Subject: heavy arm for clean halls

Hello,

We build handling cells for clean production and visitor halls and sell them through regional integrators. We need a floor-mounted six-axis industrial arm for them, about 300 a year. It must carry 500 kg at the tool flange and reach 2,826 mm to the wrist centre. Every axis should reach at least 60°/s. The column must turn at least 165° each way from its front, and a position should repeat within ±0.2 mm.

Each arm leaves us with a 50-inch display on its flange: about 1,200 × 640 mm, 42 kg with its trim, VESA 400 threads, 230 V, 350 W and a video line. It has to roll at least 300° each way. Integrators may take it off later, so the flange must follow ISO 9409-1-200-6-M12.

The halls have concrete floors. Base, floor fixing and sockets must fit in a circle of 1,250 mm, not counting the mating plugs. The whole machine with its display may weigh 2,900 kg. Fork-lift trucks with tines of 150 × 50 mm must be able to move it. Our cabinet stands apart and holds the controller and the drives, on 400 V three-phase.

Staff wipe the arm down and hose the floor around it. Motors, gearing and electrical boxes need IP65, water must not stand anywhere, and we want a light finish. If control is lost and the power is cut, the column must still come to a safe stop from full speed with full load.

Our integrators do their own service. They must be able to take the wrist off on site, as one unit, without opening the drives behind it.

This is a premium product. Cost matters, but after reliability and ease of service.

Regards

# The design

### What half a tonne at full stretch asks

With link arm and forearm level, the flange lies 1,300 + 1,025 + 290 = 2,615 mm from the shoulder axis A2. The load alone asks 500 × 9.81 × 2.615 = 12.8 kNm there. I estimate 335 kg for the link arm, 345 for the forearm and 225 for the wrist, which adds about 11 kNm. A2 must therefore hold some 24 kNm.

One size of servomotor serves A1 to A3: 44 Nm rated, 150 Nm peak, 3,000 rpm. Through 240:1 at 85% it gives 44 × 240 × 0.85 = 9.0 kNm and 75°/s. The cycloidal reducer limits the peak to 29 kNm. I choose cycloidal units because they have little play and their own output bearings carry the links.

### Taking the weight off the shoulder

Without help, A2 would need more than twice its rated torque. So a cylinder pulls on an eye of the link arm, about 235 mm from A2. A coil spring could do this too. But to pull with 56 kN at one end of a 345 mm stroke and 70 kN at the other, it would be strained by 1.7 m and store 60 kJ. At about 0.2 kJ/kg that is 300 kg of spring.

Oil against nitrogen does it in far less. Bore 70 and rod 40 leave 2,592 mm² on the rod side, and 215 to 270 bar on that gives the 56 to 70 kN. With the link arm level, the lever is 224 mm and the help about 14 kNm.

That leaves A2 with about 10 kNm at full stretch, and slightly more at its lower limit, where the lever shrinks to 193 mm. This is over the rated 9.0 and far under the peak of 29. A 60 Nm brake would hold 60 × 240 = 14.4 kNm, enough for long pauses there. But if the cylinder lost its oil, 24 kNm would drop the arm. So A2 has a 110 Nm brake, and long pauses belong to it. It may lengthen its motor, which has free room behind it. It holds 26.4 kNm, only a tenth more than the 24, so it must be confirmed with the links weighed and the load's centre known.

### Turning the column past half a turn

A fixed lug on the column and a fixed horn on the base, wide enough for buffers, would stop A1 at 180 − 23 − 15 = 142° each way. The brief wants 165°. So the lug takes a loose ring along for 52° before the ring's dog meets a horn. The limit becomes ±185°, with the stop 1° later.

At full stretch, load, wrist and forearm have an inertia of about 7,800 kg m², which at 75°/s is 6.7 kJ. Link arm, column and the motor's rotor bring about 1.2 more. Two polyurethane blocks, squeezed one behind the other, take 3.6 kJ. A 60 Nm brake would take 14.4 kNm over 15°, or 3.8 kJ, and the last 0.5 kJ would squeeze the blocks past their rated 36 mm. So A1 has the same 110 Nm brake as A2, which takes 26.4 kNm over 15°, or 6.9 kJ.

### Elbow and wrist

A3 has the same motor and a 250:1 reducer rated at 8.8 kNm, and reaches 72°/s. Its brake stays at 60 Nm, which holds 15 kNm: 110 Nm could put 27.5 on a joint whose screws hold 26. A load at the flange asks 500 × 9.81 × 1.315 = 6.5 kNm, and the wrist about 2 more. Little is left. The three wrist motors weigh 51 kg together, and a metre out they would add 0.5 kNm. So they stand behind the elbow and drive through three nested shafts.

The middle motor drives its shaft directly. The outer two drive tubes through toothed belts, on plates that slide for tension. In the fork, mitre gears and two more belts carry the A5 and A6 drives on. A 17 Nm motor on a 36-tooth, 8 mm pulley pulls 17 / 0.0458 = 370 N, or 910 N at the A4 reducer's peak, against the belt's 1,500 N.

A4 and A5 give 3.3 kNm rated and reach 80°/s. A load at the flange, 290 mm from A5, asks 1.4. A6 reaches 127°/s and gives 1.9 kNm, enough for 500 kg centred 0.39 m off its axis.

### Iron near the floor, aluminium further out

At 300 a year, sand casting suits the large hollow links: patterns are affordable, and cores form the rooms for gears, motors and belts. The castings get draft, and 3 mm of stock on machined faces. Base, column and link arm are ductile iron. Forearm, wrist housing and fork are A356 aluminium, since the same walls in iron would weigh 2.6 times as much where A3 has nothing to spare. The swing housing is ductile iron.

Friction carries the torque at the bolted joints. At the elbow, twenty M16 at 90 kN on a 196 mm circle hold 20 × 90 × 0.15 × 0.098 = 26 kNm, against a peak of 22. A register centres the joint, and a diamond pin sets its angle.

Shafts, pins and cartridges are turned or sawn from bar and tube. Guards, sheet covers and brackets are cut by laser. The drum round the base is two rolled half cones of 2 mm steel.

### Power and video for a display that rolls

A hose across A6 would have to wind through 600° round a flange of 125 mm radius, which is 1.3 m of loose hose beside the load. A bought slip ring, 24 mm thick, lies between flange and display carrier instead. The hose ends on the swing housing, so only A4 and A5 draw on it. It slides through two guides from a loop behind the elbow, and a coil spring pushes it back.

Round A1, the cables roll in one conduit in a channel 90 mm wide between the drum and an inner wall. Two conduits then climb the link arm. Each motor has its own power and resolver plugs, and a small board on the column reads the six resolvers.

### Floor, fork-lift and water

The base stands on a steel plate 1,100 mm across and 30 thick, with twelve anchor holes on a 1,040 mm circle. Load and arm tilt it with about 31 kNm at rest, so the most loaded anchor pulls 4 × 31 / (12 × 1.04) = 10 kN. For a hard stop I allow 85 kNm, or 27 kN. Anchors for that must still be chosen to suit each hall's concrete. Two openings of 170 × 59 mm run through the foot for the tines.

The reducers are bought sealed. Lip seals, O-rings and gaskets close the gear rooms and covers. The drum isn't sealed: holes drain it and the column's plate.

The open barrel round the A2 motor is wider inside than at its mouth, so water would stand in it. A cored hole of 30 mm at its lowest point leads into the hollow neck, whose floor lies 4 mm above that of the tub round the A1 motor. From the tub a 12 mm hole leads through the wall onto the column's plate. Its lowest line is 1 mm below the seat of the screws in the tub's floor.

### Building and servicing

Assembly runs upward: base with A1 reducer and stop ring, column, link arm, forearm with its reducer, wrist drives, wrist. The counterbalance follows, then the hose's supports, the display and the cables, and last the drum and the covers on the column.

The wrist's shafts plug in by splines with lead-ins. Once hose, display and the two seats of the A5 buffers are off, eight M16 screws free it, and the motors and their belts stay in the forearm. Four screws free each main motor. The brake goes with it, so A2 and A3 need bolts that lock the joint first. Hand holes let a meter reach the motor belts.

### Check against the brief

The bolts that lock A2 and A3 and the floor plate's drainage are still missing from the model, and they hold up its release.

- **500 kg at full reach:** met for movement. At full stretch A2 works over its rated torque, and so does A3 if the load's centre lies more than a few centimetres in front of the flange. That heats A2's motor and costs A3's reducer life. Before release, both have to be worked out for the buyer's cycles and load centres, which I still have to ask for.
- **Reach:** met, 500 + 1,300 + 1,026 = 2,826 mm.
- **Speed:** met, 72°/s on the slowest axis.
- **Column's turn:** met, ±185°.
- **Repeatability:** to be tested.
- **Display's roll:** ±350°, so met with the wrist near straight. Bent far, the display's long sides can strike the hose guide or the conduits. From about 101° either way a corner, 712 mm out, can strike the forearm, and even with the display level A5 must stay short of +114°. The controller has to prevent all this: while the display is on, its settings end A5 at ±95° and close a zone round the forearm's hoses, conduits and their holders.
- **Flange and VESA pattern:** met, six M12 on 200 mm and four M8 at 400 × 400 mm.
- **Supply:** met for power: the motors take 400 V, and the display 350 / 230 = 1.5 A of the slip ring's 10 A. The video format must be asked, and its signal tested through the ring.
- **Floor circle:** met, about 1,120 mm over the sockets.
- **Mass:** met, about 2,560 kg.
- **Tines:** met in size, 170 × 59 mm for 150 × 50. A folded pose that won't tip on the truck has yet to be found.
- **IP65:** to be tested. The connector housing opens into the unsealed drum, so each socket in it has a back that seals round its cable. Each sliding motor plate has a square rubber ring of 3 mm round the motor's opening, in a groove 2.4 mm deep, which squeezes it by 0.6 mm or a fifth.
- **Drainage:** met on the arm, missed below it. Barrel and tub drain onto the column's plate, and this through the drum. But in the floor plate's 600 mm hole water can stand 30 mm deep, so the plate must lose the hole or get a drain channel.
- **Light finish:** met. The large castings, cowl, cylinder and drum are painted white; floor plate and motors stay dark. Conduits, screw heads and counterbalance lie open and are slower to wipe.
- **Safe stop:** not shown yet, though the energy sums allow it, and still to be tested. The column and all it carries bring 6.7 + 1.2 = 7.9 kJ. Brake and buffers take 6.9 + 3.6 = 10.5 kJ, if the brake is closed at the first touch. The stop needs 7.9 − 3.6 = 4.3 kJ of the brake, or 9° of the 15, so it must close within 0.07 s of that touch. The 110 Nm is for holding: the brake's maker must confirm at least 70 Nm while it slips if it is closed at the first touch, or the full 110 if it closes 0.07 s later, and 7.9 kJ of heat in a stop without buffers. Buffers and ring need a check after such a stop.
- **Wrist off as a unit:** met, by eight M16 screws.
- **Service by the integrators:** missed at the motors of A2 and A3. For the lock bolts, a place has to be worked out, and a size that holds links and counterbalance in the pose for service.
- **Cost:** not costed.

The main weak spot is the cabling. The A1 loop, the elbow conduits and the display hose all bend tightly, so I treat them as wearing parts. Their bend radii must be checked and their life tested before release.

design.py (build123d, millimetres) builds the pieces and their assembly, and ends with product, the parts list, where each made piece names the folder of its shop programs. Its other words: bodies: what moves as one, the first standing still; joins: how the copies of a body hold; joints: a tree, each at 0 in the pose drawn; lifts_off: kept on by its weight, or free to be pulled out; stops: copies that meet at the end of a range; loops: pins that close a linkage; couples: gears, screws, belts and cables; followers: pushed along until they touch; cables: drawn only; order: each copy with the way it comes from, and how far; show: about six seconds of the product at work; stands: false if it is held, hung or bolted down; mounted: what a wall, door or bench holds; pushed: stays until it is moved on; yearly: how many are made in a year; spec: the ratings, loads, sizes and flows of such a product; drives: what moves each axis; tools: tool points with their payload; unit: two parts of one bought reducer or screw; harnesses: wires and cables with their ends, holds and runs, cut to length. Part 1 of 6:

FILE: design.py
"""Six-axis industrial arm for 500 kg, reach 2,826 mm, on its floor plate, with a display on the tool flange."""
import math
from bisect import bisect
from collections import defaultdict, namedtuple
from functools import cache
from itertools import accumulate
from typing import NamedTuple

from build123d import *


# ---------------------------------------------------------------- standards and kinds of feature

PITCH = {3: 0.5, 4: 0.7, 5: 0.8, 6: 1, 8: 1.25, 10: 1.5, 12: 1.75, 16: 2, 20: 2.5, 24: 3}  # ISO 261
FINE_PITCH = {10: 1, 12: 1.5, 16: 1.5, 20: 1.5, 24: 1.5}  # of plugs, oil fittings and cable glands
CLEARANCE = {3: 3.4, 4: 4.5, 5: 5.5, 6: 6.6, 8: 9, 10: 11, 12: 13.5, 16: 17.5, 20: 22, 24: 25}  # ISO 273
CAP_HEAD = {3: (5.5, 2.5), 4: (7, 3), 5: (8.5, 4), 6: (10, 5), 8: (13, 6), 10: (16, 8), 12: (18, 10), 16: (24, 14), 20: (30, 17)}  # ISO 4762: head, key
HEX_HEAD = {6: (10, 4), 24: (36, 15)}  # ISO 4017: across flats, height
WASHERS = {8: (15, 1.6), 12: (20, 2), 16: (28, 2.5)}  # ISO 7092, 300 HV, under heads that bear on aluminium or on a slot
Key = namedtuple("Key", "w h sunk hub")  # sunk, hub: the depths of its two keyways
KEYS = {18: Key(6, 6, 3.5, 2.8), 24: Key(8, 7, 4, 3.3), 38: Key(10, 8, 5, 3.3), 35: Key(10, 6, 3.7, 2.4), 55: Key(16, 7, 4.7, 2.4)}  # DIN 6885 A; the tubes take its low form
Circlip = namedtuple("Circlip", "size groove back t width")  # DIN 471, and DIN 472 in a bore. The tubes take a larger size, in a groove only 0.5 deep
CIRCLIPS = {15: Circlip(15, 14.3, 18.7, 1, 1.1), 18: Circlip(18, 17, 21.8, 1.2, 1.3), 35: Circlip(36, 34, 42, 1.75, 1.85), 55: Circlip(57, 54, 65, 2, 2.15), 80: Circlip(80, 83.5, 69.5, 2.5, 2.65)}
KEY_LONG, KEY_SHORT = 28, 25
SPLINE_MODULE, SPLINE_SHIFT, SPLINE_DEEP, SPLINE_PLAY, PRESSURE_ANGLE = 1, 0.5, 2.25, 0.04, 20  # involute splines with the DIN 867 profile, wherever a shaft plugs in out of sight
SPLINE_LEAD, SPLINE_NECK, SHAFT_FILLET = (2, 3.5), (2.3, 11), 3  # deep and long: the 30 degree lead-in, and the run-out for the hob
STOCK, DRAFT, LEAD, EDGE, CORNER = 3, 1.5, 1, 0.5, 10
GASKET_T = 1  # drawn as cut, though its screws squeeze it by a fifth
RING_PRESS, CUP_PRESS, PIN_PRESS, KEY_PRESS, SOFT_PRESS = 0.012, 0.04, 0.012, 0.02, 0.4  # these and the fits below are on the diameter; bearing seats are k5 and M6
SHRINK, HUB_PRESS = {18: 0.04, 24: 0.05, 35: 0.06, 55: 0.08}, 0.025  # aluminium pulleys are U7 and go on warm; steel hubs are P7
HUB_PLAY, SPIGOT_PLAY, MOTOR_PLAY, SQUEEZE = 0.05, 0.03, 0.02, 1
END_PLAY = 0.05
AXES = {"+X": ((1, 0, 0), (0, 1, 0)), "-X": ((-1, 0, 0), (0, 1, 0)), "+Y": ((0, 1, 0), (1, 0, 0)),
        "-Y": ((0, -1, 0), (1, 0, 0)), "+Z": ((0, 0, 1), (1, 0, 0)), "-Z": ((0, 0, -1), (1, 0, 0))}


def facing(way, x=0, y=0, z=0, turn=0):
    """The plane through x, y, z that looks that way, turned about its normal."""
    normal, across = AXES[way]
    return Plane(Plane((x, y, z), across, normal).location * Rot(0, 0, turn))


def beside(plane, u, v, turn=0):
    return Plane(plane.location * Pos(u, v) * Rot(0, 0, turn))


def flipped(plane):
    return Plane(plane.origin, plane.x_dir, -plane.z_dir)


def polar(r, angle):
    return r * math.cos(math.radians(angle)), r * math.sin(math.radians(angle))


def circle_of(count, d, start=0):
    return [polar(d / 2, start + 360 * k / count) for k in range(count)]


def corners_of(w, h):
    return [(w / 2, h / 2), (-w / 2, h / 2), (-w / 2, -h / 2), (w / 2, -h / 2)]


def oblong(x0, x1, y0, y1, r=0):
    return [(x0, y0, r), (x1, y0, r), (x1, y1, r), (x0, y1, r)]


class Holes(NamedTuple):
    """Holes that go down from a plane. kind: drill, tap, ream, sink (a counterbore), or bore (the last cut of a seat). relief: how far the drill goes past the reamer."""
    plane: Plane
    points: list
    d: float
    depth: float
    kind: str = "drill"
    countersink: float = 0
    relief: float = 0
    fine: bool = False

    @property
    def pitch(self):
        return (FINE_PITCH if self.fine else PITCH)[self.d]

    @property
    def drilled(self):
        """The drill's diameter, and the depth of its full diameter."""
        if self.kind == "tap":
            return self.d - self.pitch, self.depth + 2 * self.pitch
        return self.d - (0 if self.kind != "ream" else 0.25 if self.d > 13 else 0.15), self.depth + self.relief

    @property
    def places(self):
        return [self.plane.location * Pos(*p) for p in self.points]


class Seat(NamedTuple):
    """A round face, recess or bore, machined from height down to its floor, between inner and d. mouth: where its lead-in lies."""
    floor: Plane
    d: float
    height: float = STOCK
    inner: float = 0
    mouth: float = 0


class Undercut(NamedTuple):
    """A groove or back face, cut by a disc cutter that goes in through a bore."""
    floor: Plane
    d: float
    height: float
    bore: float


class Pad(NamedTuple):
    """An oblong face or pocket, machined from height down to its floor."""
    floor: Plane
    w: float
    h: float
    height: float = STOCK


class Bolts(NamedTuple):
    """A pattern of screws: their heads bear on seat, and their thread begins grip below it."""
    seat: Plane
    points: list
    d: float
    length: float
    grip: float
    head: str = "Screw"
    washers: bool = False

    def at(self, place):
        return self._replace(seat=Plane(place * self.seat.location))

    def clear(self, sink=0):
        across, under = WASHERS[self.d] if self.washers else (CAP_HEAD[self.d][0] + 1, 0)
        sinks = [Holes(self.seat.offset(sink), self.points, across + 1, sink + under, "sink")] if sink else []
        return sinks + [Holes(self.seat.offset(-under), self.points, CLEARANCE[self.d], self.grip - under + 1)]

    def tapped(self, through=0):
        return [Holes(self.seat.offset(-self.grip), self.points, self.d, (through or self.length - self.grip) + 2 * PITCH[self.d], "tap")]

    @property
    def places(self):
        return [self.seat.location * Pos(*p) for p in self.points]


class Sheet(NamedTuple):
    """A piece of sheet, in the flat. holes: x, y, d. bends: two points and an angle; what lies left of the line folds."""
    t: float
    outline: list
    holes: list = ()
    bends: list = ()
    windows: list = ()
    place: Plane = Plane.XY


BEND_R, BEND_K = 1.5, 0.43  # inner radius in thicknesses, and the neutral fibre


def allowance(t, angle):
    return math.radians(abs(angle)) * (BEND_R + BEND_K) * t


def developed(t, legs, angles):
    """Where the bend lines and the far end lie in the flat, for legs measured along the sheet's underside."""
    short = [0, *((BEND_R + (a > 0)) * t * math.tan(math.radians(abs(a)) / 2) - allowance(t, a) / 2 for a in angles), 0]
    return list(accumulate(leg - a - b for leg, a, b in zip(legs, short, short[1:])))


Turned = namedtuple("Turned", "start outside inside", defaults=[()])  # steps of (diameter, up to z)
# keys: middle, length; clips: where each groove starts; needles: how deep the bearing lies in each end; spline: its length, negative if it lies at the start
Shaft = namedtuple("Shaft", "d bore start end keys clips needles spline", defaults=[(), 0])
Bearing = namedtuple("Bearing", "bore d width grams title")
Motor = namedtuple("Motor", "side length flange pilot circle screw shaft shaft_length rotor socket")
Reducer = namedtuple("Reducer", "output journal flange body length flange_from flange_to hollow rear rear_length", defaults=[0, 0])
Mitre = namedtuple("Mitre", "module teeth face bore front nose web hub collar back")
MIDDLE = [(0, 0)]


def grooved(d, end, *grooves):
    """The steps of a diameter that has grooves in it: diameter, start and width of each."""
    return [step for bottom, start, width in sorted(grooves, key=lambda g: g[1]) for step in ((d, start), (bottom, start + width))] + [(d, end)]


def ring_groove(sealed, middle, side=1):
    """For an O-ring of 3 that seals in a bore (side 1) or on a rod (side -1)."""
    return sealed - side * 4.8, middle - 2, 4


def clip_groove(d, start):
    return CIRCLIPS[d].groove, start, CIRCLIPS[d].width


# ---------------------------------------------------------------- axes and pose

PLATE_D, PLATE_T = 1100, 30
A2_OUT, A2_UP, LINK_LENGTH, ARM_LENGTH, ARM_DROP, WRIST_LENGTH = 500, 1045, 1300, 1025, 55, 290
A2_Z = PLATE_T + A2_UP
POSE = {"A1": 48, "A2": -72, "A3": 93.5, "A4": -3, "A5": -61, "A6": 4}
LIMITS = {"A1": (-185, 185), "A2": (-130, 20), "A3": (-94, 150), "A4": (-350, 350), "A5": (-118, 118), "A6": (-350, 350)}
RATIO = {"A1": 240, "A2": 240, "A3": 250, "A4": 185, "A5": 185, "A6": 95}
PAYLOAD, MOTOR_RPM, EFFICIENCY = 500, 3000, 0.85
OVERRUN = 1  # degrees past its limit, an axis meets its buffer

BASE = Rot(0, 0, -POSE["A1"])
LINK = Pos(A2_OUT, 0, A2_Z) * Rot(0, POSE["A2"] + 90, 0)
ARM = LINK * Pos(0, 0, LINK_LENGTH) * Rot(0, POSE["A3"] - 90, 0)
FORK = ARM * Pos(ARM_LENGTH, 0, -ARM_DROP) * Rot(POSE["A4"], 0, 0)
SWING = FORK * Rot(0, POSE["A5"], 0)
FLANGE = SWING * Rot(POSE["A6"], 0, 0)

# ---------------------------------------------------------------- motors, reducers and bearings

MAIN_MOTOR = Motor(192, 385, 16, 180, 215, 12, 38, 80, 110, 40)  # IEC 60072 flange FF215
WRIST_MOTOR = Motor(142, 240, 12, 130, 165, 10, 24, 50, 78, 26)  # IEC 60072 flange FF165
MAIN_TORQUE, WRIST_TORQUE = (44, 150), (17, 55)  # N m rated at 2,000 rpm, the mean speed of a cycle, and peak
MOTOR_SPIGOT, MOTOR_SPLINE, SOCKET_OUT, SOCKET_BACK, SOCKET_APART, SIGNAL_SOCKET = 3.5, 50, 22, 36, 0.14, 26
MAIN_REDUCER = Reducer(350, 330, 480, 410, 195, 60, 90, 70)
A4_REDUCER = Reducer(210, 204, 274, 228, 140, 15, 33, 44)  # its bearings carry the whole wrist
WRIST_REDUCER = Reducer(210, 190, 296, 244, 125, 50, 72, 44, 200, 35)
HAND_REDUCER = Reducer(176, 164, 244, 198, 118, 15, 33, 0, 160, 36)
CASE_FROM, A5_RING_AT = 14, 82
ELBOW_RING, ELBOW_RING_LENGTH, ELBOW_CARRIER, ELBOW_FOOT, ELBOW_LENGTH, ELBOW_SINK = 340, 110, 234, 300, 140, 22
PINION_SLEEVE, PINION_STEM, PINION_HEAD, PINION_FROM, MAIN_PINION_TO, ELBOW_PINION_TO = 58, 34, 40, 12, 175, 300
INPUT_D, INPUT_NECK, INPUT_FROM, PILOT = 78, 74, 36, 6
BEARINGS = {"6202": Bearing(15, 35, 11, 45, "ball bearing 6202"),
            "6007": Bearing(35, 62, 14, 150, "ball bearing 6007"),
            "6011": Bearing(55, 90, 18, 390, "ball bearing 6011-2RS"),
            "61819": Bearing(95, 120, 13, 300, "ball bearing 61819-2RS"),
            "NNF5010": Bearing(50, 80, 40, 760, "sealed two-row cylindrical roller bearing NNF 5010, locating both ways, C 130 kN")}
NEEDLE = Bearing(18.04, 24, 16, 18, "drawn cup needle bearing HK1816-2RS")
JOURNAL_D = 17.96  # where needles run on a splined shaft, it is hardened and then ground


def motor_bolts(motor, face):
    return Bolts(face.offset(motor.flange), circle_of(4, motor.circle, 45), motor.screw, 40 if motor is MAIN_MOTOR else 30, motor.flange)


def case_bolts(reducer, count, circle, d, length, spacer=0):
    """In a reducer's own frame the output's face is z = 0, and its case lies above."""
    return Bolts(facing("-Z", z=reducer.flange_from), circle_of(count, circle, 180 / count), d, length, reducer.flange_to - reducer.flange_from + spacer)


def output_bolts(points, d, length, grip, washers=False):
    grip += WASHERS[d][1] if washers else 0
    return Bolts(facing("-Z", z=-grip), points, d, length, grip, washers=washers)


A1_FACE, A1_MOTOR_Z, A2_FACE, A2_MOTOR_Y, A3_FACE, A3_MOTOR_Y = 550, 640, -250, -20, -240, 130
A4_FACE, A5_FACE, A6_FACE, ARM_END = -380, 178, 268, 460
A1_UNIT = facing("-Z", z=A1_FACE).location
A2_UNIT = facing("+Y", y=A2_FACE).location
A3_UNIT = facing("+Y", y=A3_FACE).location
A4_UNIT = facing("-X", x=A4_FACE).location
A5_UNIT = facing("-Y", y=A5_FACE).location
A6_UNIT = facing("-X", x=A6_FACE).location
SHOULDER, ELBOW, WRIST = Pos(A2_OUT, 0, A2_Z), Pos(0, 0, LINK_LENGTH), Pos(ARM_LENGTH, 0, -ARM_DROP)
HOUSING_LENGTH = ARM_LENGTH + A4_FACE - A4_REDUCER.flange_to - ARM_END
RING_T, HUB_T, HEAD_T, FAR_LEG_T, NECK_T = 6, 50, 30, 38, 35
MAIN_CASE_BOLTS = case_bolts(MAIN_REDUCER, 20, 445, 16, 55)
MAIN_OUTER, MAIN_INNER, WRIST_CIRCLE = circle_of(20, 280, 9), circle_of(10, 206), circle_of(20, 176, 9)
A1_BOLTS = output_bolts(MAIN_OUTER, 20, 80, HUB_T)
A2_BOLTS = output_bolts(MAIN_OUTER + MAIN_INNER, 20, 80, HUB_T + RING_T)
MAIN_OUTPUT_HOLES = A2_BOLTS._replace(length=A1_BOLTS.length + RING_T)
A3_BOLTS = output_bolts(circle_of(24, 286, 7.5), 16, 60, HEAD_T + RING_T)
A3_CARRIER_BOLTS = Bolts(facing("-Z", z=ELBOW_SINK), circle_of(20, 196), 16, 150, ELBOW_LENGTH - ELBOW_SINK)  # at 90 kN each, friction holds 26 kNm
DOWEL_D, DOWEL_LENGTH = 16, 40
A3_PIN, A4_PIN = polar(132, 45), (88, 0)  # a register centres each joint, and one diamond pin sets its angle
A4_CASE_BOLTS = case_bolts(A4_REDUCER, 20, 248, 10, 200, HOUSING_LENGTH)
A4_BOLTS = output_bolts([polar(91, side + a) for side in (90, 270) for a in (-30, -10, 10, 30)], 16, 60, NECK_T, washers=True)  # at 90 kN each, friction holds 9.8 kNm
A5_CASE_BOLTS = case_bolts(WRIST_REDUCER, 20, 272, 10, 40)
A5_BOLTS = output_bolts(WRIST_CIRCLE, 12, 45, FAR_LEG_T - 15, washers=True)
A6_CASE_BOLTS = case_bolts(HAND_REDUCER, 16, 222, 8, 30)
A6_BOLTS = output_bolts(circle_of(12, 150, 15), 10, 25, 11)
A1_MOTOR = facing("+Z", z=A1_MOTOR_Z, turn=180)
A2_MOTOR = facing("+Y", A2_OUT, A2_MOTOR_Y, A2_Z, 180)
A3_MOTOR = facing("+Y", y=A3_MOTOR_Y, turn=180)
MOTOR_PITCH = 159.7  # with its belt taut
A4_MOTOR = facing("-X", -129, 0, -ARM_DROP + MOTOR_PITCH)
A5_MOTOR = facing("-X", -214, 0, -ARM_DROP)
A6_MOTOR = facing("-X", -166, 0, -ARM_DROP - MOTOR_PITCH)

# ---------------------------------------------------------------- holders of conduits and cables

TRUNK_D, CONDUIT_D, HOSE_D, WRIST_HOSE_D, GUIDE_D, CONDUIT_PITCH, HOLDER_HIGH, HOLDER_W, HOLDER_WALL, HOLDER_FOOT = 59.5, 58, 48, 42.5, 58, 68, 50, 30, 9, 12
HOLDER_BOLTS = Bolts(facing("+Z", z=HOLDER_FOOT), [(40, 0), (66, 0)], 8, 25, HOLDER_FOOT)
Swivel = namedtuple("Swivel", "bore x y z yaw pitch")  # at both sides of the elbow each conduit has a clamp of its own, set along its way
HEAD_SWIVELS = [Swivel(CONDUIT_D, -10, -12, 66, 0, -15), Swivel(HOSE_D, -14, 52, 68, -25, -36)]
ARM_SWIVELS = [Swivel(CONDUIT_D, -6, -48, 66, 21, -25), Swivel(HOSE_D, 0, 54, 58, -13, 22)]
SADDLE_HIGH = 10
SADDLE_BOLT = Bolts(facing("+Z", z=4), [(0, 26)], 6, 16, 4)
GUIDE_WALL, GUIDE_W, GUIDE_TRUMPET, EYE_TRUMPET, SIGNAL_CABLE_D = 18, 76, 15, 5, 5.4
BELL_R, BELL_ANGLE, BELL_WALL = 130, 46, 4  # the hose bends over a bell mouth where it ends

# ---------------------------------------------------------------- end stops and zeroing gauges

BUMPER_D, BUMPER_L, BUMPER_STUD = 50, 34, 10
A1_FEELER, LONG_FEELER, SHORT_FEELER, A6_FEELER, FEELER_D, FEELER_GAP = 139, 89, 48, 22, 4, 1
GAUGES = {"Long gauge cartridge": A1_FEELER, "Gauge cartridge": LONG_FEELER, "Short gauge cartridge": SHORT_FEELER, "Stub gauge cartridge": A6_FEELER}
GAUGE_NUT_T, GAUGE_SET, GAUGE_SPOT = 4, 4, 24  # each is screwed in or out by up to 4, to a strip of 1 under its feeler, and locked by a thin nut


def stop_lug(inner, outer, half):
    """A lug along x. The ends of its two buffers lie on radii, half degrees to each side."""
    widths = [(r, r * math.tan(math.radians(half)) - BUMPER_L / math.cos(math.radians(half))) for r in (inner, outer)]
    return [(r, -w, 4) for r, w in widths] + [(r, w, 4) for r, w in widths[::-1]]


def bumper_seats(root, r, half, high):
    """The tapped holes in the drafted flanks of a lug that stands on the plane root."""
    return [Holes(Plane(root.location * Rot(0, 0, side * half) * Pos(r, -side * BUMPER_L) * Rot(side * DRAFT, 0, 0) * Pos(0, 0, high) * Rot(-side * 90, 0, 0)), MIDDLE, BUMPER_STUD, 14, "tap")
            for side in (1, -1)]


# A gauge's feeler stands clear until the probe presses it down; at the zeroing angle it finds a notch in the neighbouring link.
# These angles are A1 0, A2 -90, A3 112, and 0 for the wrist.
def gauge_holes(seat, wall):
    ends = (seat, flipped(seat).offset(wall)) if wall > 80 else (seat,) * (wall > 20)
    return [Holes(seat, MIDDLE, 8, 20, "tap"), *(Holes(end, MIDDLE, 10 if k and wall > 100 else 8 - PITCH[8], wall / len(ends) + 1) for k, end in enumerate(ends))]


def gauge_spot(gauge):
    return Seat(gauge[0].plane, GAUGE_SPOT)


def notch(face):
    return Holes(face, MIDDLE, 2, 3, countersink=5)


def notch_under(gauge, feeler, frame=Pos()):
    return notch(Plane(frame.inverse() * gauge[0].plane.offset(-feeler - FEELER_GAP).location))


# ---------------------------------------------------------------- base

FOOT_Z, LUG_Z, DECK_Z, DECK_T, UPSTAND_Z = 34, 82, 135, 17, 162
FLOOR_T = 24  # inside the drum, where it bears the tilting moment
FLOOR_Z = DECK_Z - DECK_T + FLOOR_T
PEDESTAL_Z = A1_FACE - MAIN_REDUCER.flange_to
DRUM_LOW_R, DRUM_TOP_R, DRUM_TOP, DRUM_T, DRUM_GAP, PAINT_T = 418, 405, 547, 2, 0.1, 0.08
DRUM_LEAN = math.degrees(math.atan((DRUM_LOW_R - DRUM_TOP_R) / (DRUM_TOP - DECK_Z)))
FOOT = [(0, FOOT_Z), (468, FOOT_Z), (467, 50, 5), (458, 54, 5), (426, DECK_Z, 5), (417.7, DECK_Z), (416.9, UPSTAND_Z), (398, UPSTAND_Z, 3), (397, FLOOR_Z, 5),
        (251, FLOOR_Z, 40), (244, PEDESTAL_Z + STOCK), (0, PEDESTAL_Z + STOCK)]
FOOT_ROOM = [(0, FOOT_Z), (440, FOOT_Z), (408, DECK_Z - DECK_T, 6), (226, DECK_Z - DECK_T, 14), (220, 390, 20), (209, 410, 10), (209, 428), (202, 436),
             (202, PEDESTAL_Z + STOCK), (0, PEDESTAL_Z + STOCK)]
LUG = oblong(400, 486, -166, 166, 10)
SOLE = oblong(416, 480, 56, 150, 10)
POCKET_FLOOR, POCKET_ROOF = 58, DECK_Z - DECK_T - 1
POCKET = [(185, POCKET_FLOOR), (355, POCKET_FLOOR), (355, POCKET_ROOF, 6), (185, POCKET_ROOF, 6)]
POCKET_WALL = [(165, 0), (480, 0), (480, POCKET_FLOOR), (195, POCKET_FLOOR), (195, DECK_Z), (165, DECK_Z)]
FOOT_BOLT_OUT, FOOT_BOLT_APART, SPOT_Z, SPOT_D, WASHER_T = 452, 95, 78, 50, 4
FOOT_POINTS = corners_of(2 * FOOT_BOLT_OUT, 2 * FOOT_BOLT_APART) + corners_of(2 * FOOT_BOLT_APART, 2 * FOOT_BOLT_OUT)
FOOT_BOLTS = Bolts(facing("+Z", z=SPOT_Z + WASHER_T), FOOT_POINTS, 24, 80, SPOT_Z + WASHER_T - PLATE_T, "Bolt")
FOOT_PINS = [(FOOT_BOLT_OUT, 130), (-FOOT_BOLT_OUT, -130)]  # one round and one diamond
ANCHORS = Holes(facing("+Z", z=PLATE_T), circle_of(12, 1040), 22, PLATE_T + 1, countersink=38)
JACKING_HOLES = Holes(ANCHORS.plane, circle_of(12, 1010, 4), 16, PLATE_T + 2 * PITCH[16], "tap")  # for the screws that level it
FLOOR_PLATE = Sheet(PLATE_T, PLATE_D, [(0, 0, 600)])
DRUM_NOTCH_W, DRUM_NOTCH_Z, EDGE_SEAL_W, EDGE_SEAL_T = 262, 302, 8, 2  # a rubber strip on the edge of the notch closes it round the connector housing
BOX_X, BOX_W, BOX_H, BOX_DEEP, BOX_SOLE, BOX_T, BOX_R = -520, 240, 160, 156, 24, 8, 4  # connector housing; inside the drum its roof and sides are cut back, for screws and cables
BOX_BOLTS = Bolts(facing("+Z", z=DECK_Z + BOX_T), [(BOX_X + BOX_DEEP - BOX_SOLE / 2, y) for y in (-90, 0, 90)], 8, 20, BOX_T)
PANEL = facing("-X", BOX_X, 0, DECK_Z + BOX_H / 2)
SOCKET_COLUMNS, LARGE_SOCKET, SMALL_SOCKET = (-72, 0, 72), 40, 20
MAIN_SOCKETS_AT, WRIST_SOCKETS_AT, (MAINS_SOCKET_AT, VIDEO_SOCKET_AT, DATA_SOCKET_AT) = ([(x, y) for x in SOCKET_COLUMNS] for y in (38, -14, -52))
SMALL_SOCKETS_AT = [DATA_SOCKET_AT, MAINS_SOCKET_AT, VIDEO_SOCKET_AT, *WRIST_SOCKETS_AT]
EARTH_STUD = Bolts(flipped(PANEL).offset(BOX_T + 1), [(-36, 33)], 8, 35, 1)  # its outer end takes the earth lead from the cabinet
NUT_T = 6.8
EARTH_BOLT = Bolts(facing("+Z", -312, -190, FLOOR_Z + 1), MIDDLE, 8, 16, 1)  # on a bare spot, over the ring of the earth lead
# The cables roll round A1 in a loop, in a channel 90 wide between the drum and an inner wall that keeps them from the end stop
LOOP_LOW_R, LOOP_TOP_R, WALL_INSET, WALL_FROM = 371, 361, 92, FLOOR_Z + 4
BASE_HOLDER = Rot(0, 0, 108) * Pos(LOOP_LOW_R, 0, FLOOR_Z) * Rot(0, 0, 90)

# A1 turns more than once round: a lug under the table takes the trailing ring's dog along, until that meets a horn of the base. A block buffer on the lug and another on the dog are then squeezed,
# one behind the other: over 15 degrees they take 3.6 kJ, and the brake up to 6.9; the column and all it carries bring 7.9. The ring is caught between the reducer's case and the table
A1_LUG_ANGLE, A1_LUG_HALF, DOG_HALF, HORN_HALF = -72, 23, 23, 15  # halves: from the middle of each to the middle of a buffer that touches it
A1_STOP_R, DOG_IN, DOG_OUT, DOG_LOW, HORN_TOP, A1_LUG_LOW = 278, 249, 308, 378, 458, 465
TRAIL = LIMITS["A1"][1] + OVERRUN - 180 + A1_LUG_HALF + DOG_HALF
TRAIL_MIDDLE = Rot(0, 0, A1_LUG_ANGLE + 180)
HORN_ANGLES = [A1_LUG_ANGLE + 180 + side * (TRAIL + DOG_HALF + HORN_HALF) for side in (1, -1)]
TRAIL_SEAT, TRAIL_LOW, TRAIL_PART, TRAIL_TOP = A1_FACE - CASE_FROM + END_PLAY, 510, 542, 562
TRAILING_RING = [(199, TRAIL_PART), (199.5, TRAIL_SEAT - STOCK), (201, TRAIL_LOW), (242, TRAIL_LOW, 2), (243, TRAIL_PART), (242, TRAIL_TOP, 2), (212, TRAIL_TOP, 2), (204, TRAIL_PART, 2)]
DOG = [(230, TRAIL_LOW), (DOG_IN, TRAIL_LOW, 4), (DOG_IN + 3, DOG_LOW, 3), (DOG_OUT - 4, DOG_LOW, 3), (DOG_OUT, TRAIL_PART), (DOG_OUT - 1, TRAIL_TOP, 3), (230, TRAIL_TOP)]
BLOCK_BUFFER_W, BLOCK_BUFFER_H, BLOCK_BUFFER_L = 55, 80, 90
BLOCK_BUFFER_BOLTS = Bolts(facing("+Z", z=10), [(0, -22), (0, 22)], 8, 25, 10)


def stop_flank(half, side, lean, turn=0):
    """A flank of the lug, the dog or a horn, which lies that far round; it looks down by lean."""
    return Plane(Rot(0, 0, turn + side * half) * Pos(A1_STOP_R, -side * BLOCK_BUFFER_L / 2, TRAIL_PART) * Rot(-side * (90 + lean), 0, 0))


DOG_SEATS, LUG_SEATS = ([beside(stop_flank(half, side, DRAFT, turn), 0, side * (TRAIL_PART - middle)).location for side in (1, -1)]
                        for half, turn, middle in ((DOG_HALF, 0, HORN_TOP - BLOCK_BUFFER_H / 2), (A1_LUG_HALF, A1_LUG_ANGLE, A1_LUG_LOW + BLOCK_BUFFER_H / 2 + 3)))


def drum_radius(z, inset=0):
    return DRUM_LOW_R - inset - (z - DECK_Z) * math.tan(math.radians(DRUM_LEAN))


def base_rib(top):
    """From the pedestal to the loop's wall."""
    return [(236, DECK_Z), (drum_radius(DECK_Z, WALL_INSET + PAINT_T), DECK_Z), (drum_radius(top, WALL_INSET + PAINT_T), top, 4), (236, top)]


def on_drum(angle, inset=0):
    """On its inside, at its foot: x runs down the slant, and z outward."""
    return Rot(0, 0, angle) * Pos(DRUM_LOW_R - inset, 0, DECK_Z) * Rot(0, 90 - DRUM_LEAN, 0)


def drum_bolts(angles, inset=0, ups=(14,), size=(6, 12)):
    return [Bolts(Plane(on_drum(a, inset) * Pos(-up, 0, DRUM_T + PAINT_T)), MIDDLE, *size, DRUM_T + PAINT_T, "Button screw") for a in angles for up in ups]


FRONT_DRUM_BOLTS, REAR_DRUM_BOLTS = drum_bolts((-85, -28, 28, 85)), drum_bolts((95, 152, 208, 265))
STRAP_T, STRAP_W, SEAMS = 4, 26, [Rot(0, 0, 90), Rot(0, 0, -90)]  # a strap inside each seam joins the halves
SEAM_STRAP = Sheet(STRAP_T, oblong(-344, -34, -STRAP_W / 2, STRAP_W / 2, 4), place=Plane(on_drum(0)).offset(-STRAP_T - STRAP_W ** 2 / 8 / DRUM_TOP_R))
SEAM_BOLTS = [drum_bolts([side], ups=(170, 330), size=(4, 6)) for side in (-1, 1)]
FRONT_SEAM_BOLTS, REAR_SEAM_BOLTS = ([bolt.at(seam) for seam, bolts in zip(SEAMS, SEAM_BOLTS[::order]) for bolt in bolts] for order in (1, -1))
WALL_BOLTS, WALL_PLACES = drum_bolts((-87, 87), WALL_INSET, (130, 290)), [Rot(0, 0, angle + 90) for angle in HORN_ANGLES]  # each half of the wall reaches from horn to horn

# ---------------------------------------------------------------- column

TABLE_Z, TABLE_UNDER, TUB_R, TUB_WALL, TUB_Z = 596, 566, 185, 25, 880
RIM_REST = 467  # two flats on which it lies to be machined
HUB_Z = A1_FACE - PILOT - STOCK
TABLE = [(0, HUB_Z), (196, HUB_Z), (201, 559), (210, TABLE_UNDER), (393, TABLE_UNDER), (397, 562), (399, 550), (433, 550), (437, 554), (439, 559), (442, 562), (470, 562, 6), (470, 586, 8),
         (452, TABLE_Z, 16), (TUB_R + TUB_WALL, TABLE_Z, 14), (TUB_R + TUB_WALL, TUB_Z, 10), (0, TUB_Z)]
TUB_ROOM = [(0, HUB_Z), (87, HUB_Z), (87, A1_MOTOR_Z + STOCK), (121, A1_MOTOR_Z + STOCK), (122, A1_FACE + HUB_T + STOCK), (TUB_R, A1_FACE + HUB_T + STOCK, 10), (TUB_R, 1400), (0, 1400)]
BARREL_FACE, BARREL_END = -200, 200
BARREL_REST = facing("+Z", A2_OUT, -50, A2_Z + 304)  # a pad on which it stands to be machined
A2_SEAT = A2_FACE + MAIN_REDUCER.flange_to
BARREL = [(0, BARREL_FACE), (288, BARREL_FACE, 5), (290, -130, 60), (300, -105, 80), (302, 40, 420), (226, BARREL_END, 14), (0, BARREL_END)]
GEAR_ROOM = [(0, BARREL_FACE), (264, BARREL_FACE), (264, A2_SEAT - STOCK - 4), (260, A2_SEAT - STOCK), (202, A2_SEAT - STOCK), (202, -136), (210, -128), (210, -120), (264, -117), (274, -107), (276, -56), (266, -46),
             (87, -46), (87, A2_MOTOR_Y + STOCK), (136, A2_MOTOR_Y + STOCK), (142, -23), (276, -23, 14), (272, 50, 200), (204, 186, 20), (200, BARREL_END), (0, BARREL_END)]
NECK = [(595, 446, -185, 170), (650, 424, -162, 140), (710, 480, -162, 138), (790, 580, -168, 138), (868, 640, -170, 138)]  # z, front, near side, far side
NECK_REAR, NECK_R, NECK_WALL = 60, 90, 24
NECK_WINDOW, NECK_WINDOW_D = facing("+Y", 300, 0, 720), 100  # for the print of its core
CHEEK = Plane(Pos(0, -222, 0) * Rot(0, 0, 6) * facing("-Y").location)
CHEEK_T = 30
CHEEK_OUTLINE = [(-245, 595), (360, 595), (300, 740, 60), (300, 975), (0, 948, 300), (-385, 940), (-425, 850, 20), (-352, 800, 60), (-255, 670, 60)]
CHEEK_RIBS = [[(-372, 830), (-250, 668), (-238, 595), (-205, 595), (-222, 675), (-350, 845)], [(-305, 800), (-150, 595), (-120, 595), (-287, 812)],
              [(-330, 850), (190, 762), (190, 786), (-330, 874)], [(150, 940), (285, 720), (345, 595), (310, 595), (262, 710), (126, 930)]]
CHEEK_RIB_HIGH = (26, 20, 12, 16)
TABLE_RIBS, TABLE_RIB = [((215, -195), -28, 185), ((330, -120), -22, 95)], (26, 30)  # foot, direction and length of each; width and height
BARREL_BEAD, BARREL_BEAD_SPAN = [(284, -22), (313, -12, 5), (313, 8, 5), (284, 18)], (-70, 55)
SHELF_Z, SHELF_T = 840, 24
SHELF = [(-390, -235), (-440, -20, 300), (-330, 250, 300), (-60, 365, 350), (230, 300, 250), (330, 120), (100, -190)]
SHELF_HOLE = (-330, 50, 90)
FIN, FIN_Y = [(-60, 830), (330, 830), (400, 1290), (230, 1200, 200)], 150
PIVOT_X, PIVOT_Z, PIVOT_FACE, PIVOT_BACK, PIVOT_BOSS = -378, 882, -286, -216, 124
BUFFER_R, BUFFER_W, BUFFER_L, BUFFER_FROM, BUFFER_TO, BUFFER_ANGLES = 259, 42, 64, -204, -297, (8, -76)
STOP_SPAN, STOP_IN, STOP_END = 20, 243, -248  # at each end of A2 a buffer is squeezed between a lug of the barrel and a rib of the link arm
STOP_ANGLES = [angle - limit - 90 + side * OVERRUN for angle, limit, side in zip(BUFFER_ANGLES, LIMITS["A2"], (1, -1))]
A2_GAUGE_ANGLE = -17
A2_NOTCH = notch(beside(facing("-Y", A2_OUT, BARREL_FACE, A2_Z, A2_GAUGE_ANGLE), BUFFER_R, 0))
STOP_LUG = [(STOP_IN, STOP_END), (304, STOP_END, 8), (312, -130, 100), (294, -30), (280, -140), (STOP_IN, -150)]
CABLE_SLOT = [(-480, -50), (-256, -50, 20), (-262, 90, 200), (-172, 192, 20), (-268, 298, 20), (-372, 170, 300), (-402, 35, 10), (-480, 35)]
COVER_BOLTS = Bolts(facing("+Z", z=TABLE_Z + 4), [(-424, 70), (-420, -90)], 8, 16, 4)
SLOT_COVER_X, SLOT_COVER_Y, SLOT_COVER_LEGS = -406, (-150, 100), (120, 135)
UNDER_HOLDER = Rot(0, 0, 108) * Pos(LOOP_TOP_R, 0, TABLE_UNDER) * Rot(0, 0, -90) * Rot(180, 0, 0)
TABLE_HOLDER = Pos(-60, -388, TABLE_Z)
COLUMN_SADDLES = [Pos(-222, 322, TABLE_Z), Pos(-120, 268, SHELF_Z) * Rot(0, 0, 20), Pos(30, 295, SHELF_Z) * Rot(0, 0, 180)]
A1_LUG = [(DOG_IN - 2, TABLE_UNDER), (DOG_IN + 1, A1_LUG_LOW, 3), (DOG_OUT - 2, A1_LUG_LOW, 3), (DOG_OUT + 1, TABLE_UNDER)]
A1_GAUGE = gauge_holes(facing("+Z", *polar(A1_STOP_R, A1_LUG_ANGLE), PEDESTAL_Z + FEELER_GAP + A1_FEELER), A1_FEELER)  # through the lug, onto a rib of the base
BARREL_TOOLING = Holes(facing("+Y", A2_OUT, -23, A2_Z), circle_of(18, 372), 8, 27, "tap")  # for the fixture's screws, and plugged afterwards
BARREL_DRAIN, BARREL_DRAIN_D = facing("-Z", A2_OUT, 5, A2_Z - 250), 30  # cored, from the barrel's lowest point into the neck, which opens into the tub
TUB_DRAIN = Holes(facing("-X", -TUB_R - TUB_WALL - 14, 0, A1_FACE + HUB_T + 5), MIDDLE, 12, 67)  # onto the table; its lowest line lies 1 below the seat of the screws

# resolver converter
CONVERTER = Pos(45, 318, TABLE_Z)
CASE_L, CASE_W, CASE_H, CASE_WALL, CASE_FLOOR, LID_T = 140, 180, 40, 10, 6, 3
BOARD_L, BOARD_W, BOARD_T, BOARD_X, BOARD_Z = 70, 150, 1.6, 20, 14
BOARD_BOLTS = Bolts(facing("+Z", BOARD_X, 0, BOARD_Z + BOARD_T), [(x, y) for x in (-12, 29) for y in (-68, 0, 68)], 3, 6, BOARD_T)
CASE_BOLTS = Bolts(facing("+Z", z=CASE_FLOOR), [(-40, -50), (-40, 50)], 6, 16, CASE_FLOOR)
LID_BOLTS = Bolts(facing("+Z", z=CASE_H + GASKET_T + LID_T), corners_of(CASE_L - 14, CASE_W - 14), 4, 12, GASKET_T + LID_T)
GLANDS = Holes(Plane(Pos(-CASE_L / 2, 0, CASE_H + STOCK) * Rot(0, -DRAFT, 0) * facing("-X", z=-22).location), [(20 * k, 0) for k in range(-3, 4)], 12, CASE_WALL + 4, "tap", fine=True)

# ---------------------------------------------------------------- link arm

LINK_PART = -268
LINK_REST = facing("+Y", y=-525)  # a flat on the crown, on which it lies to be machined
LINK_AXES = Plane((0, 0, 0), (0, 0, 1), (0, 1, 0))
LINK_ROWS = [(z, rear, front, crest, inner, (4, 3.3), LINK_PART) for z, rear, front, crest, inner in (
    (-208, -212, 206, -440, -215), (130, -238, 203, -502, -215), (270, -232, 201, -526, -215), (420, -218, 199, -522, -215), (600, -202, 195, -504, -212),
    (800, -180, 192, -478, -208), (1000, -162, 188, -452, -206), (1130, -166, 185, -436, -206), (1220, -191, 181, -424, -206), (1296, -208, 178, -414, -206))]
LINK_ROOM = [(z, rear, front, crest, inner, (4, 3.1), inner - 40) for z, rear, front, crest, inner in (
    (110, -186, 178, -470, -306), (270, -200, 177, -503, -284), (420, -196, 177, -500, -242), (600, -180, 173, -482, -233), (800, -158, 170, -457, -229),
    (1000, -140, 166, -432, -232), (1100, -134, 162, -420, -266), (1200, -128, 158, -406, -276))]
DISC_R, DISC_IN, DISC_OUT = 292, -252, -285
DISC = [(0, DISC_OUT), (DISC_R - 1, DISC_OUT, 8), (DISC_R, LINK_PART), (DISC_R - 1, DISC_IN, 3), (198, DISC_IN), (195, A2_FACE + PILOT), (172, A2_FACE + PILOT),
        (171, A2_FACE + STOCK), (80, A2_FACE + STOCK), (70, -272), (0, -272)]
LOWER_MOUTH = [(-208, 218, 30), (-105, 270, 150), (0, 270, 150), (80, 234, 150), (142, 150, 200), (172, 45, 200), (170, -75, 140), (100, -165, 140), (-20, -182, 60),
               (-70, -300), (-320, -300), (-320, -110), (-163, -110, 20), (-163, 10, 60), (-200, 90, 100)]
LOWER_SLOPE = [(-326, -230), (-470, 60), (-560, 60), (-560, -230)]  # y, z
UPPER_SLOPE = [(-470, 1010), (-322, 1190, 300), (-276, 1450), (-276, 1520), (-480, 1520)]  # y, z
UPPER_MOUTH = [(-132, 1190), (-112, 1100, 100), (-82, 1030, 40), (-32, 1016, 40), (30, 1070, 200), (112, 1152, 300), (215, 1262), (215, 1520), (-132, 1520)]
MOUTH_RELIEFS = [(70, A3_FACE - HEAD_T - STOCK, 1114, 56), (186, -305, 1231, 30)]  # x, y, z, diameter
HEAD = [(0, -262), (100, -262), (112, A3_FACE - HEAD_T - STOCK), (170, A3_FACE - HEAD_T - STOCK), (174, -400), (194, -400), (204, LINK_PART), (202, A3_FACE + PILOT), (167, A3_FACE + PILOT),
        (166, A3_FACE + STOCK), (122, A3_FACE + STOCK), (118, -243), (0, -243)]
EYE_X, EYE_Z, EYE_D, EYE_FACE, EYE_GAP, BALANCER_Y = -230, -42, 144, -404, 60, -340
PIN_BEARING, PIN_SHOULDER, EYE_CHEEK, EYE_FLOOR = BEARINGS["NNF5010"], 60, -312, -272  # at both ends of the counterbalance
EYE_WEB = [(-298, -36), (-170, -50), (-168, 20, 60), (-203, 92, 100), (-210, 215), (-222, 215), (-252, 60, 150)]
EYE_SLOT = [(-148, -130), (-148, -4, 40), (-215, 40, 40), (-330, 130), (-330, -130)]
LINK_LUG = [(150, 1120), (196, 1150, 30), (246, 1186, 6), (226, 1226, 6), (190, 1242), (150, 1230)]
LINK_LUG_Y = (-196, -305)
LINK_PAD_Y = -514
LINK_OVALS, LINK_OVAL = [facing("+Y", 0, -224, z) for z in (560, 860)], oblong(-48, 48, -75, 75, 48)  # two pads on the inner face
LINK_HOLDERS = [facing("-Y", -70, -362, 140, 90).location, facing("-Y", 6, -316, 1146, -90).location]
LINK_PADS = Holes(facing("-Y", -76, LINK_PAD_Y, 566), corners_of(58, 84), 10, 14, "tap")
A2_GAUGE = gauge_holes(beside(facing("-Y", y=BARREL_FACE - FEELER_GAP - LONG_FEELER, turn=A2_GAUGE_ANGLE), BUFFER_R, 0), LONG_FEELER)
GAUGE_PAD = oblong(-34, 16, -42, 62, 6)
BUFFER_RIB = [(239, -DISC_IN + 1), (241, -BUFFER_FROM, 3), (279, -BUFFER_FROM, 3), (283, -DISC_IN + 1)]  # from one buffer to the other
# Both ends of the forearm's arc meet buffers on one lug inside the link arm
ARC_IN, ARC_OUT, ARC_FROM, ARC_TO, ARC_Y = 222, 288, -38, 45, -185
A3_STRIKES = (90 - LIMITS["A3"][0] + OVERRUN + ARC_TO - 360, 90 - LIMITS["A3"][1] - OVERRUN + ARC_FROM)
A3_LUG, A3_LUG_HALF, A3_LUG_HIGH, A3_STOP_R = facing("+Y", 0, -230, LINK_LENGTH, -sum(A3_STRIKES) / 2), (A3_STRIKES[1] - A3_STRIKES[0]) / 2, 97, 252
A3_BUMPERS = bumper_seats(A3_LUG, A3_STOP_R, A3_LUG_HALF, A3_LUG_HIGH - BUMPER_D / 2 - 2)
A3_NOTCH_R, A3_FEELER_Y = 268, -200
A3_NOTCH = notch(Plane(ELBOW * Rot(0, 25, 0) * facing("+X", A3_NOTCH_R, A3_FEELER_Y).location))  # in the tip of the lug on its front
LINK_PLUGS = [Holes(facing("-Y", y=A2_FACE - HUB_T - STOCK), MIDDLE, 16, 36, "tap", fine=True), Holes(facing("-Y", 0, -262, LINK_LENGTH), [(-20, 60)], 16, 24, "tap", fine=True)]
SHOULDER_RING = Sheet(RING_T, 314, [(0, 0, 166)] + [(*p, CLEARANCE[20]) for p in A2_BOLTS.points])
ELBOW_PRESSURE_RING = Sheet(RING_T, 328, [(0, 0, 240)] + [(*p, CLEARANCE[16]) for p in A3_BOLTS.points])

# ---------------------------------------------------------------- counterbalance: x runs from the pivot to the eye

# Oil on the rod's side of the piston pulls the eye with 56 to 70 kN, and gives up to 14.4 kNm about A2.
PRECHARGE, FILLED, TOP_PRESSURE = 190, 215, 270  # bar: the nitrogen, and the oil with the rod right in and right out
EYE = (LINK * Pos(EYE_X, BALANCER_Y, EYE_Z)).position
BALANCER_LENGTH = math.hypot(EYE.X - PIVOT_X, EYE.Z - PIVOT_Z)
BALANCER = Pos(PIVOT_X, BALANCER_Y, PIVOT_Z) * Rot(0, -math.degrees(math.atan2(EYE.Z - PIVOT_Z, EYE.X - PIVOT_X)), 0)
ROD = BALANCER * Pos(BALANCER_LENGTH, 0, 0)
BORE, BARREL_D, BARREL_FROM, BARREL_TO, BLOCK_T, ROD_D = 70, 90, 74, 462, 60, 40  # ISO 3320
BLOCK_TO = BARREL_TO + BLOCK_T
FOOT_W = 100
CYLINDER_FOOT = [(BARREL_FROM, -54), (BARREL_FROM, 54), (52, 54), (31, 75, 70), (-75, 75, 75), (-75, -75, 75), (31, -75, 70), (52, -54)]
HEAD_BLOCK = [(-54, -56, 14), (54, -56, 14), (54, 92, 14), (104, 116, 14), (104, 188, 14), (-104, 188, 14), (-104, 116, 14), (-54, 92, 14)]  # y, z
BLOCK_TOP, BLOCK_SIDE, BLOCK_WING, PORT_X = 188, 54, 104, 490
VESSEL_D, VESSEL_APART, VESSEL_UP, VESSEL_LENGTH, VESSEL_STEM = 132, 70, 152, 420, 28
BAND_W, BAND_T, METAL_GAP, GLAND_BORE = 9.7, 1.5, 0.4, 74  # piston and rod run on guide bands, and metal touches nowhere
PISTON_SEAL_D, PISTON_SEAL_W, ROD_SEAL_D, ROD_SEAL_W = 59, 4.2, 50, 8  # grooves ISO 7425-1 and ISO 5597
GLAND_RING_AT, GLAND_BAND_AT, ROD_SEAL_AT, PISTON_BANDS_AT, PISTON_SEAL_AT, PISTON_RING_AT = -13, -21, -7, (4, 30), 20, 41
PISTON_LENGTH, PISTON_WEB, ROD_SOCKET, GAITER_D = 46, 14, 12, 50
ROD_FROM = PISTON_LENGTH - ROD_SOCKET
SEAL_LEAD, BARREL_RELIEF = (1.4, 4), (0.5, 10)  # deep and long: the 20 degree lead-in of barrel and rod, and the run-out for the hone
GLAND = Turned(-24, [*grooved(GLAND_BORE - 0.04, 0, ring_groove(GLAND_BORE, GLAND_RING_AT)), (106, 14)],
               [*grooved(ROD_D + METAL_GAP, 6, (ROD_D + 2 * BAND_T, GLAND_BAND_AT, BAND_W), (ROD_SEAL_D, ROD_SEAL_AT, ROD_SEAL_W)), (GAITER_D, 14)])
GLAND_BOLTS = Bolts(facing("+X", BLOCK_TO + 14), circle_of(8, 90, 22.5), 8, 30, 14)
PISTON = Turned(0, grooved(BORE - METAL_GAP, PISTON_LENGTH, (PISTON_SEAL_D, PISTON_SEAL_AT, PISTON_SEAL_W), *((BORE - 2 * BAND_T, z, BAND_W) for z in PISTON_BANDS_AT)),
                [(32, ROD_FROM - PISTON_WEB), (20.5, ROD_FROM), *grooved(ROD_D + HUB_PLAY, PISTON_LENGTH, ring_groove(ROD_D, PISTON_RING_AT, -1))])
ROD_EYE_T, ROD_EYE_R, ROD_EYE_NECK, ROD_LENGTH = 50, 55, 84, 470
ROD_EYE = [(-ROD_EYE_NECK, -25), (-57, -25, 12), (-29, -ROD_EYE_R, 54), *((ROD_EYE_R, side * ROD_EYE_R, ROD_EYE_R) for side in (-1, 1)), (-29, ROD_EYE_R, 54), (-57, 25, 12), (-ROD_EYE_NECK, 25)]

EYE_NIPPLE = Holes(facing("-Z", z=-ROD_EYE_R), MIDDLE, 8, 18, "tap")  # over the groove in the bearing's outer ring
PISTON_BOLT = Bolts(facing("-Z", z=-PISTON_WEB), MIDDLE, 20, 50, PISTON_WEB)
STUD_LENGTH, STUD_IN_EYE = 60, 26
OUTBOARD, INBOARD = BALANCER_Y - PIN_BEARING.width / 2, BALANCER_Y + PIN_BEARING.width / 2
EYE_PIN = Turned(EYE_FACE - EYE_FLOOR + 2, [(PIN_BEARING.bore + RING_PRESS, EYE_FACE - OUTBOARD), (PIN_SHOULDER + RING_PRESS, EDGE), (66, 6)])
EYE_PIN_AT = facing("-Y", EYE_X, EYE_FACE, EYE_Z).location
EYE_BOLT = Bolts(facing("+Z", z=-22), MIDDLE, 12, 130, EYE_FLOOR - EYE_FACE - 22)  # it clamps the inner ring between the pin's shoulder and the spacer
EYE_PULLER = Holes(facing("+Z", z=EYE_PIN.outside[-1][1]), MIDDLE, 24, 17, "tap")  # the counterbore's thread takes the spindle that draws the pin
PIVOT_PIN = Turned(OUTBOARD - PIVOT_BACK + 2, [(PIN_BEARING.bore + RING_PRESS, 0), (PIN_SHOULDER, 8)])
PIVOT_WASHER, PIVOT_WASHER_AT = Sheet(6, 62, [(0, 0, CLEARANCE[12])]), facing("+Y", PIVOT_X, PIVOT_BACK, PIVOT_Z).location
PIVOT_BOLT = Bolts(facing("+Z", z=PIVOT_WASHER.t), MIDDLE, 12, 30, PIVOT_WASHER.t)
PIVOT_PIN_HOLE = Holes(facing("-Z", z=PIVOT_PIN.start), MIDDLE, PIVOT_BOLT.d, 26, "tap")
PIVOT_SPACER, EYE_SPACER = (Turned(0, [(PIN_SHOULDER, face - INBOARD)], [(PIN_BEARING.bore + 0.2, face - INBOARD)]) for face in (PIVOT_FACE, EYE_CHEEK))
DISTANCE_RING = Turned(PIN_BEARING.width / 2, [(PIN_BEARING.d - 0.1, FOOT_W / 2)], [(PIN_BEARING.d - 8, FOOT_W / 2)])
FOOT_CAP_BOLTS = Bolts(facing("+Z", z=6), circle_of(4, 120, 45), 6, 16, 6, "Button screw")
FOOT_CAP = Sheet(6, 142, [(*p, CLEARANCE[6]) for p in FOOT_CAP_BOLTS.points])
FOOT_CAP_AT, NIPPLE = facing("-Y", y=-FOOT_W / 2).location, Holes(FOOT_CAP_BOLTS.seat, MIDDLE, 8, 9, "tap")
BARREL_SPIGOT, BARREL_SOCKET, GAUGE_Z, VALVE_Z, PORT_SINK = 4, 16, 16, 70, 2
BREATHER = Holes(facing("+Z", 63, 0, 54 - PORT_SINK), MIDDLE, 8, 10, "tap")
AIR_WAYS = [BREATHER._replace(d=5, depth=32, kind="drill"), Holes(facing("+X", BARREL_FROM - BARREL_SPIGOT, 0, 24), MIDDLE, 5, 9)]
# Should the rupture disc burst, a pipe takes the oil to the cylinder's air side.
VALVE_OUT, VALVE_LEG, BREATHER_UP, BREATHER_LEG, PIPE_D, PIPE_WALL, PIPE_BEND_R, PIPE_ANGLE, PIPE_TAIL = 20, 66, VALVE_Z - BREATHER.plane.origin.Z, 48, 12, 1.5, 36, 45, 40
UNION_D, UNION_THREAD, UNION_NUT = 18, 10, 17  # ISO 8434-1 L12
PIPE_START = Vector(PORT_X - VALVE_LEG, PORT_SINK - BLOCK_SIDE - VALVE_OUT, VALVE_Z)
PIPE_END = BREATHER.plane.origin + Vector(BREATHER_LEG, 0, BREATHER_UP)
PIPE = [PIPE_START, PIPE_END + Vector(PIPE_TAIL - PIPE_START.Y / math.tan(math.radians(PIPE_ANGLE)), PIPE_START.Y), PIPE_END + Vector(PIPE_TAIL, 0), PIPE_END]
GUARD_T, GUARD_W, GUARD_LEGS, GUARD_ANGLES = 4, 40, (60, 70, 346, 48, 64), (30, -30, -45, -45)
GUARD_BOLTS = Bolts(facing("+Z", BLOCK_TO - 12, 0, BLOCK_TOP + GUARD_T), [(0, -10), (0, 10)], 6, 16, GUARD_T)

# ---------------------------------------------------------------- forearm and cowl

ARM_AXES = Plane((0, 0, 0), (1, 0, 0), (0, -1, 0))
ARM_ROWS = [(x, low, top, -half, half, n, 0) for x, low, top, half, n in (
    (-225, -304, 256, 113, 6), (-130, -302, 274, 115, 6), (-50, -292, 260, 118, 5.5), (40, -274, 228, 121, 5), (140, -250, 186, 125, 4.2), (260, -203, 128, 130, 2.9),
    (370, -191, 90, 135, 2.15), (ARM_END + STOCK, -192, 82, 137, 2))]
ARM_WALL, ARM_BORE, ARM_FLANGE_T = 17, 210, 42
ARM_TAIL = [(-165, 300), (-218, 70, 200), (-218, -150, 200), (-180, -330), (-300, -330), (-300, 300)]
# The A4 and A6 motors sit on plates that slide 5 each way. Two jacking bolts push each off the A5 motor's boss until its belt is taut, and four screws clamp it,
# all from the open rear
SLIDE_W, SLIDE_H, SLIDE_T, SLIDE_TRAVEL, SLIDE_WINDOW, LEDGE = 182, 148, 15, 5, 116, 75
SLIDES = [beside(flipped(motor), 0, 0, turn) for motor, turn in ((A4_MOTOR, 0), (A6_MOTOR, 180))]  # y points away from the A5 motor
SLIDE_BOLTS = output_bolts(corners_of(161, 76), 8, 35, SLIDE_T, washers=True).at(Pos(0, 0, SLIDE_T))
JACK_HEAD = HEX_HEAD[6][1]
JACK_BOLTS = Bolts(facing("-Y", 0, LEDGE + JACK_HEAD - MOTOR_PITCH, 6), [(-44, 0), (44, 0)], 6, 20, MOTOR_PITCH - LEDGE - JACK_HEAD - SLIDE_H / 2, "Bolt")
MOTOR_BAY_W, BULKHEAD_T, BULKHEAD_SIDE_T, BELT_LANE = 192, 12, 26, 134
A4_SEAT, A6_SEAT = (slide.origin.X + SLIDE_T for slide in SLIDES)
MOTOR_BAY = [(-300, 226), (A4_SEAT - STOCK, 226, 10), (A4_SEAT - STOCK, LEDGE - ARM_DROP), *((A5_MOTOR.origin.X - STOCK, side * LEDGE - ARM_DROP) for side in (1, -1)),
             (A6_SEAT - STOCK, -LEDGE - ARM_DROP), (A6_SEAT - STOCK, -330), (-300, -330)]
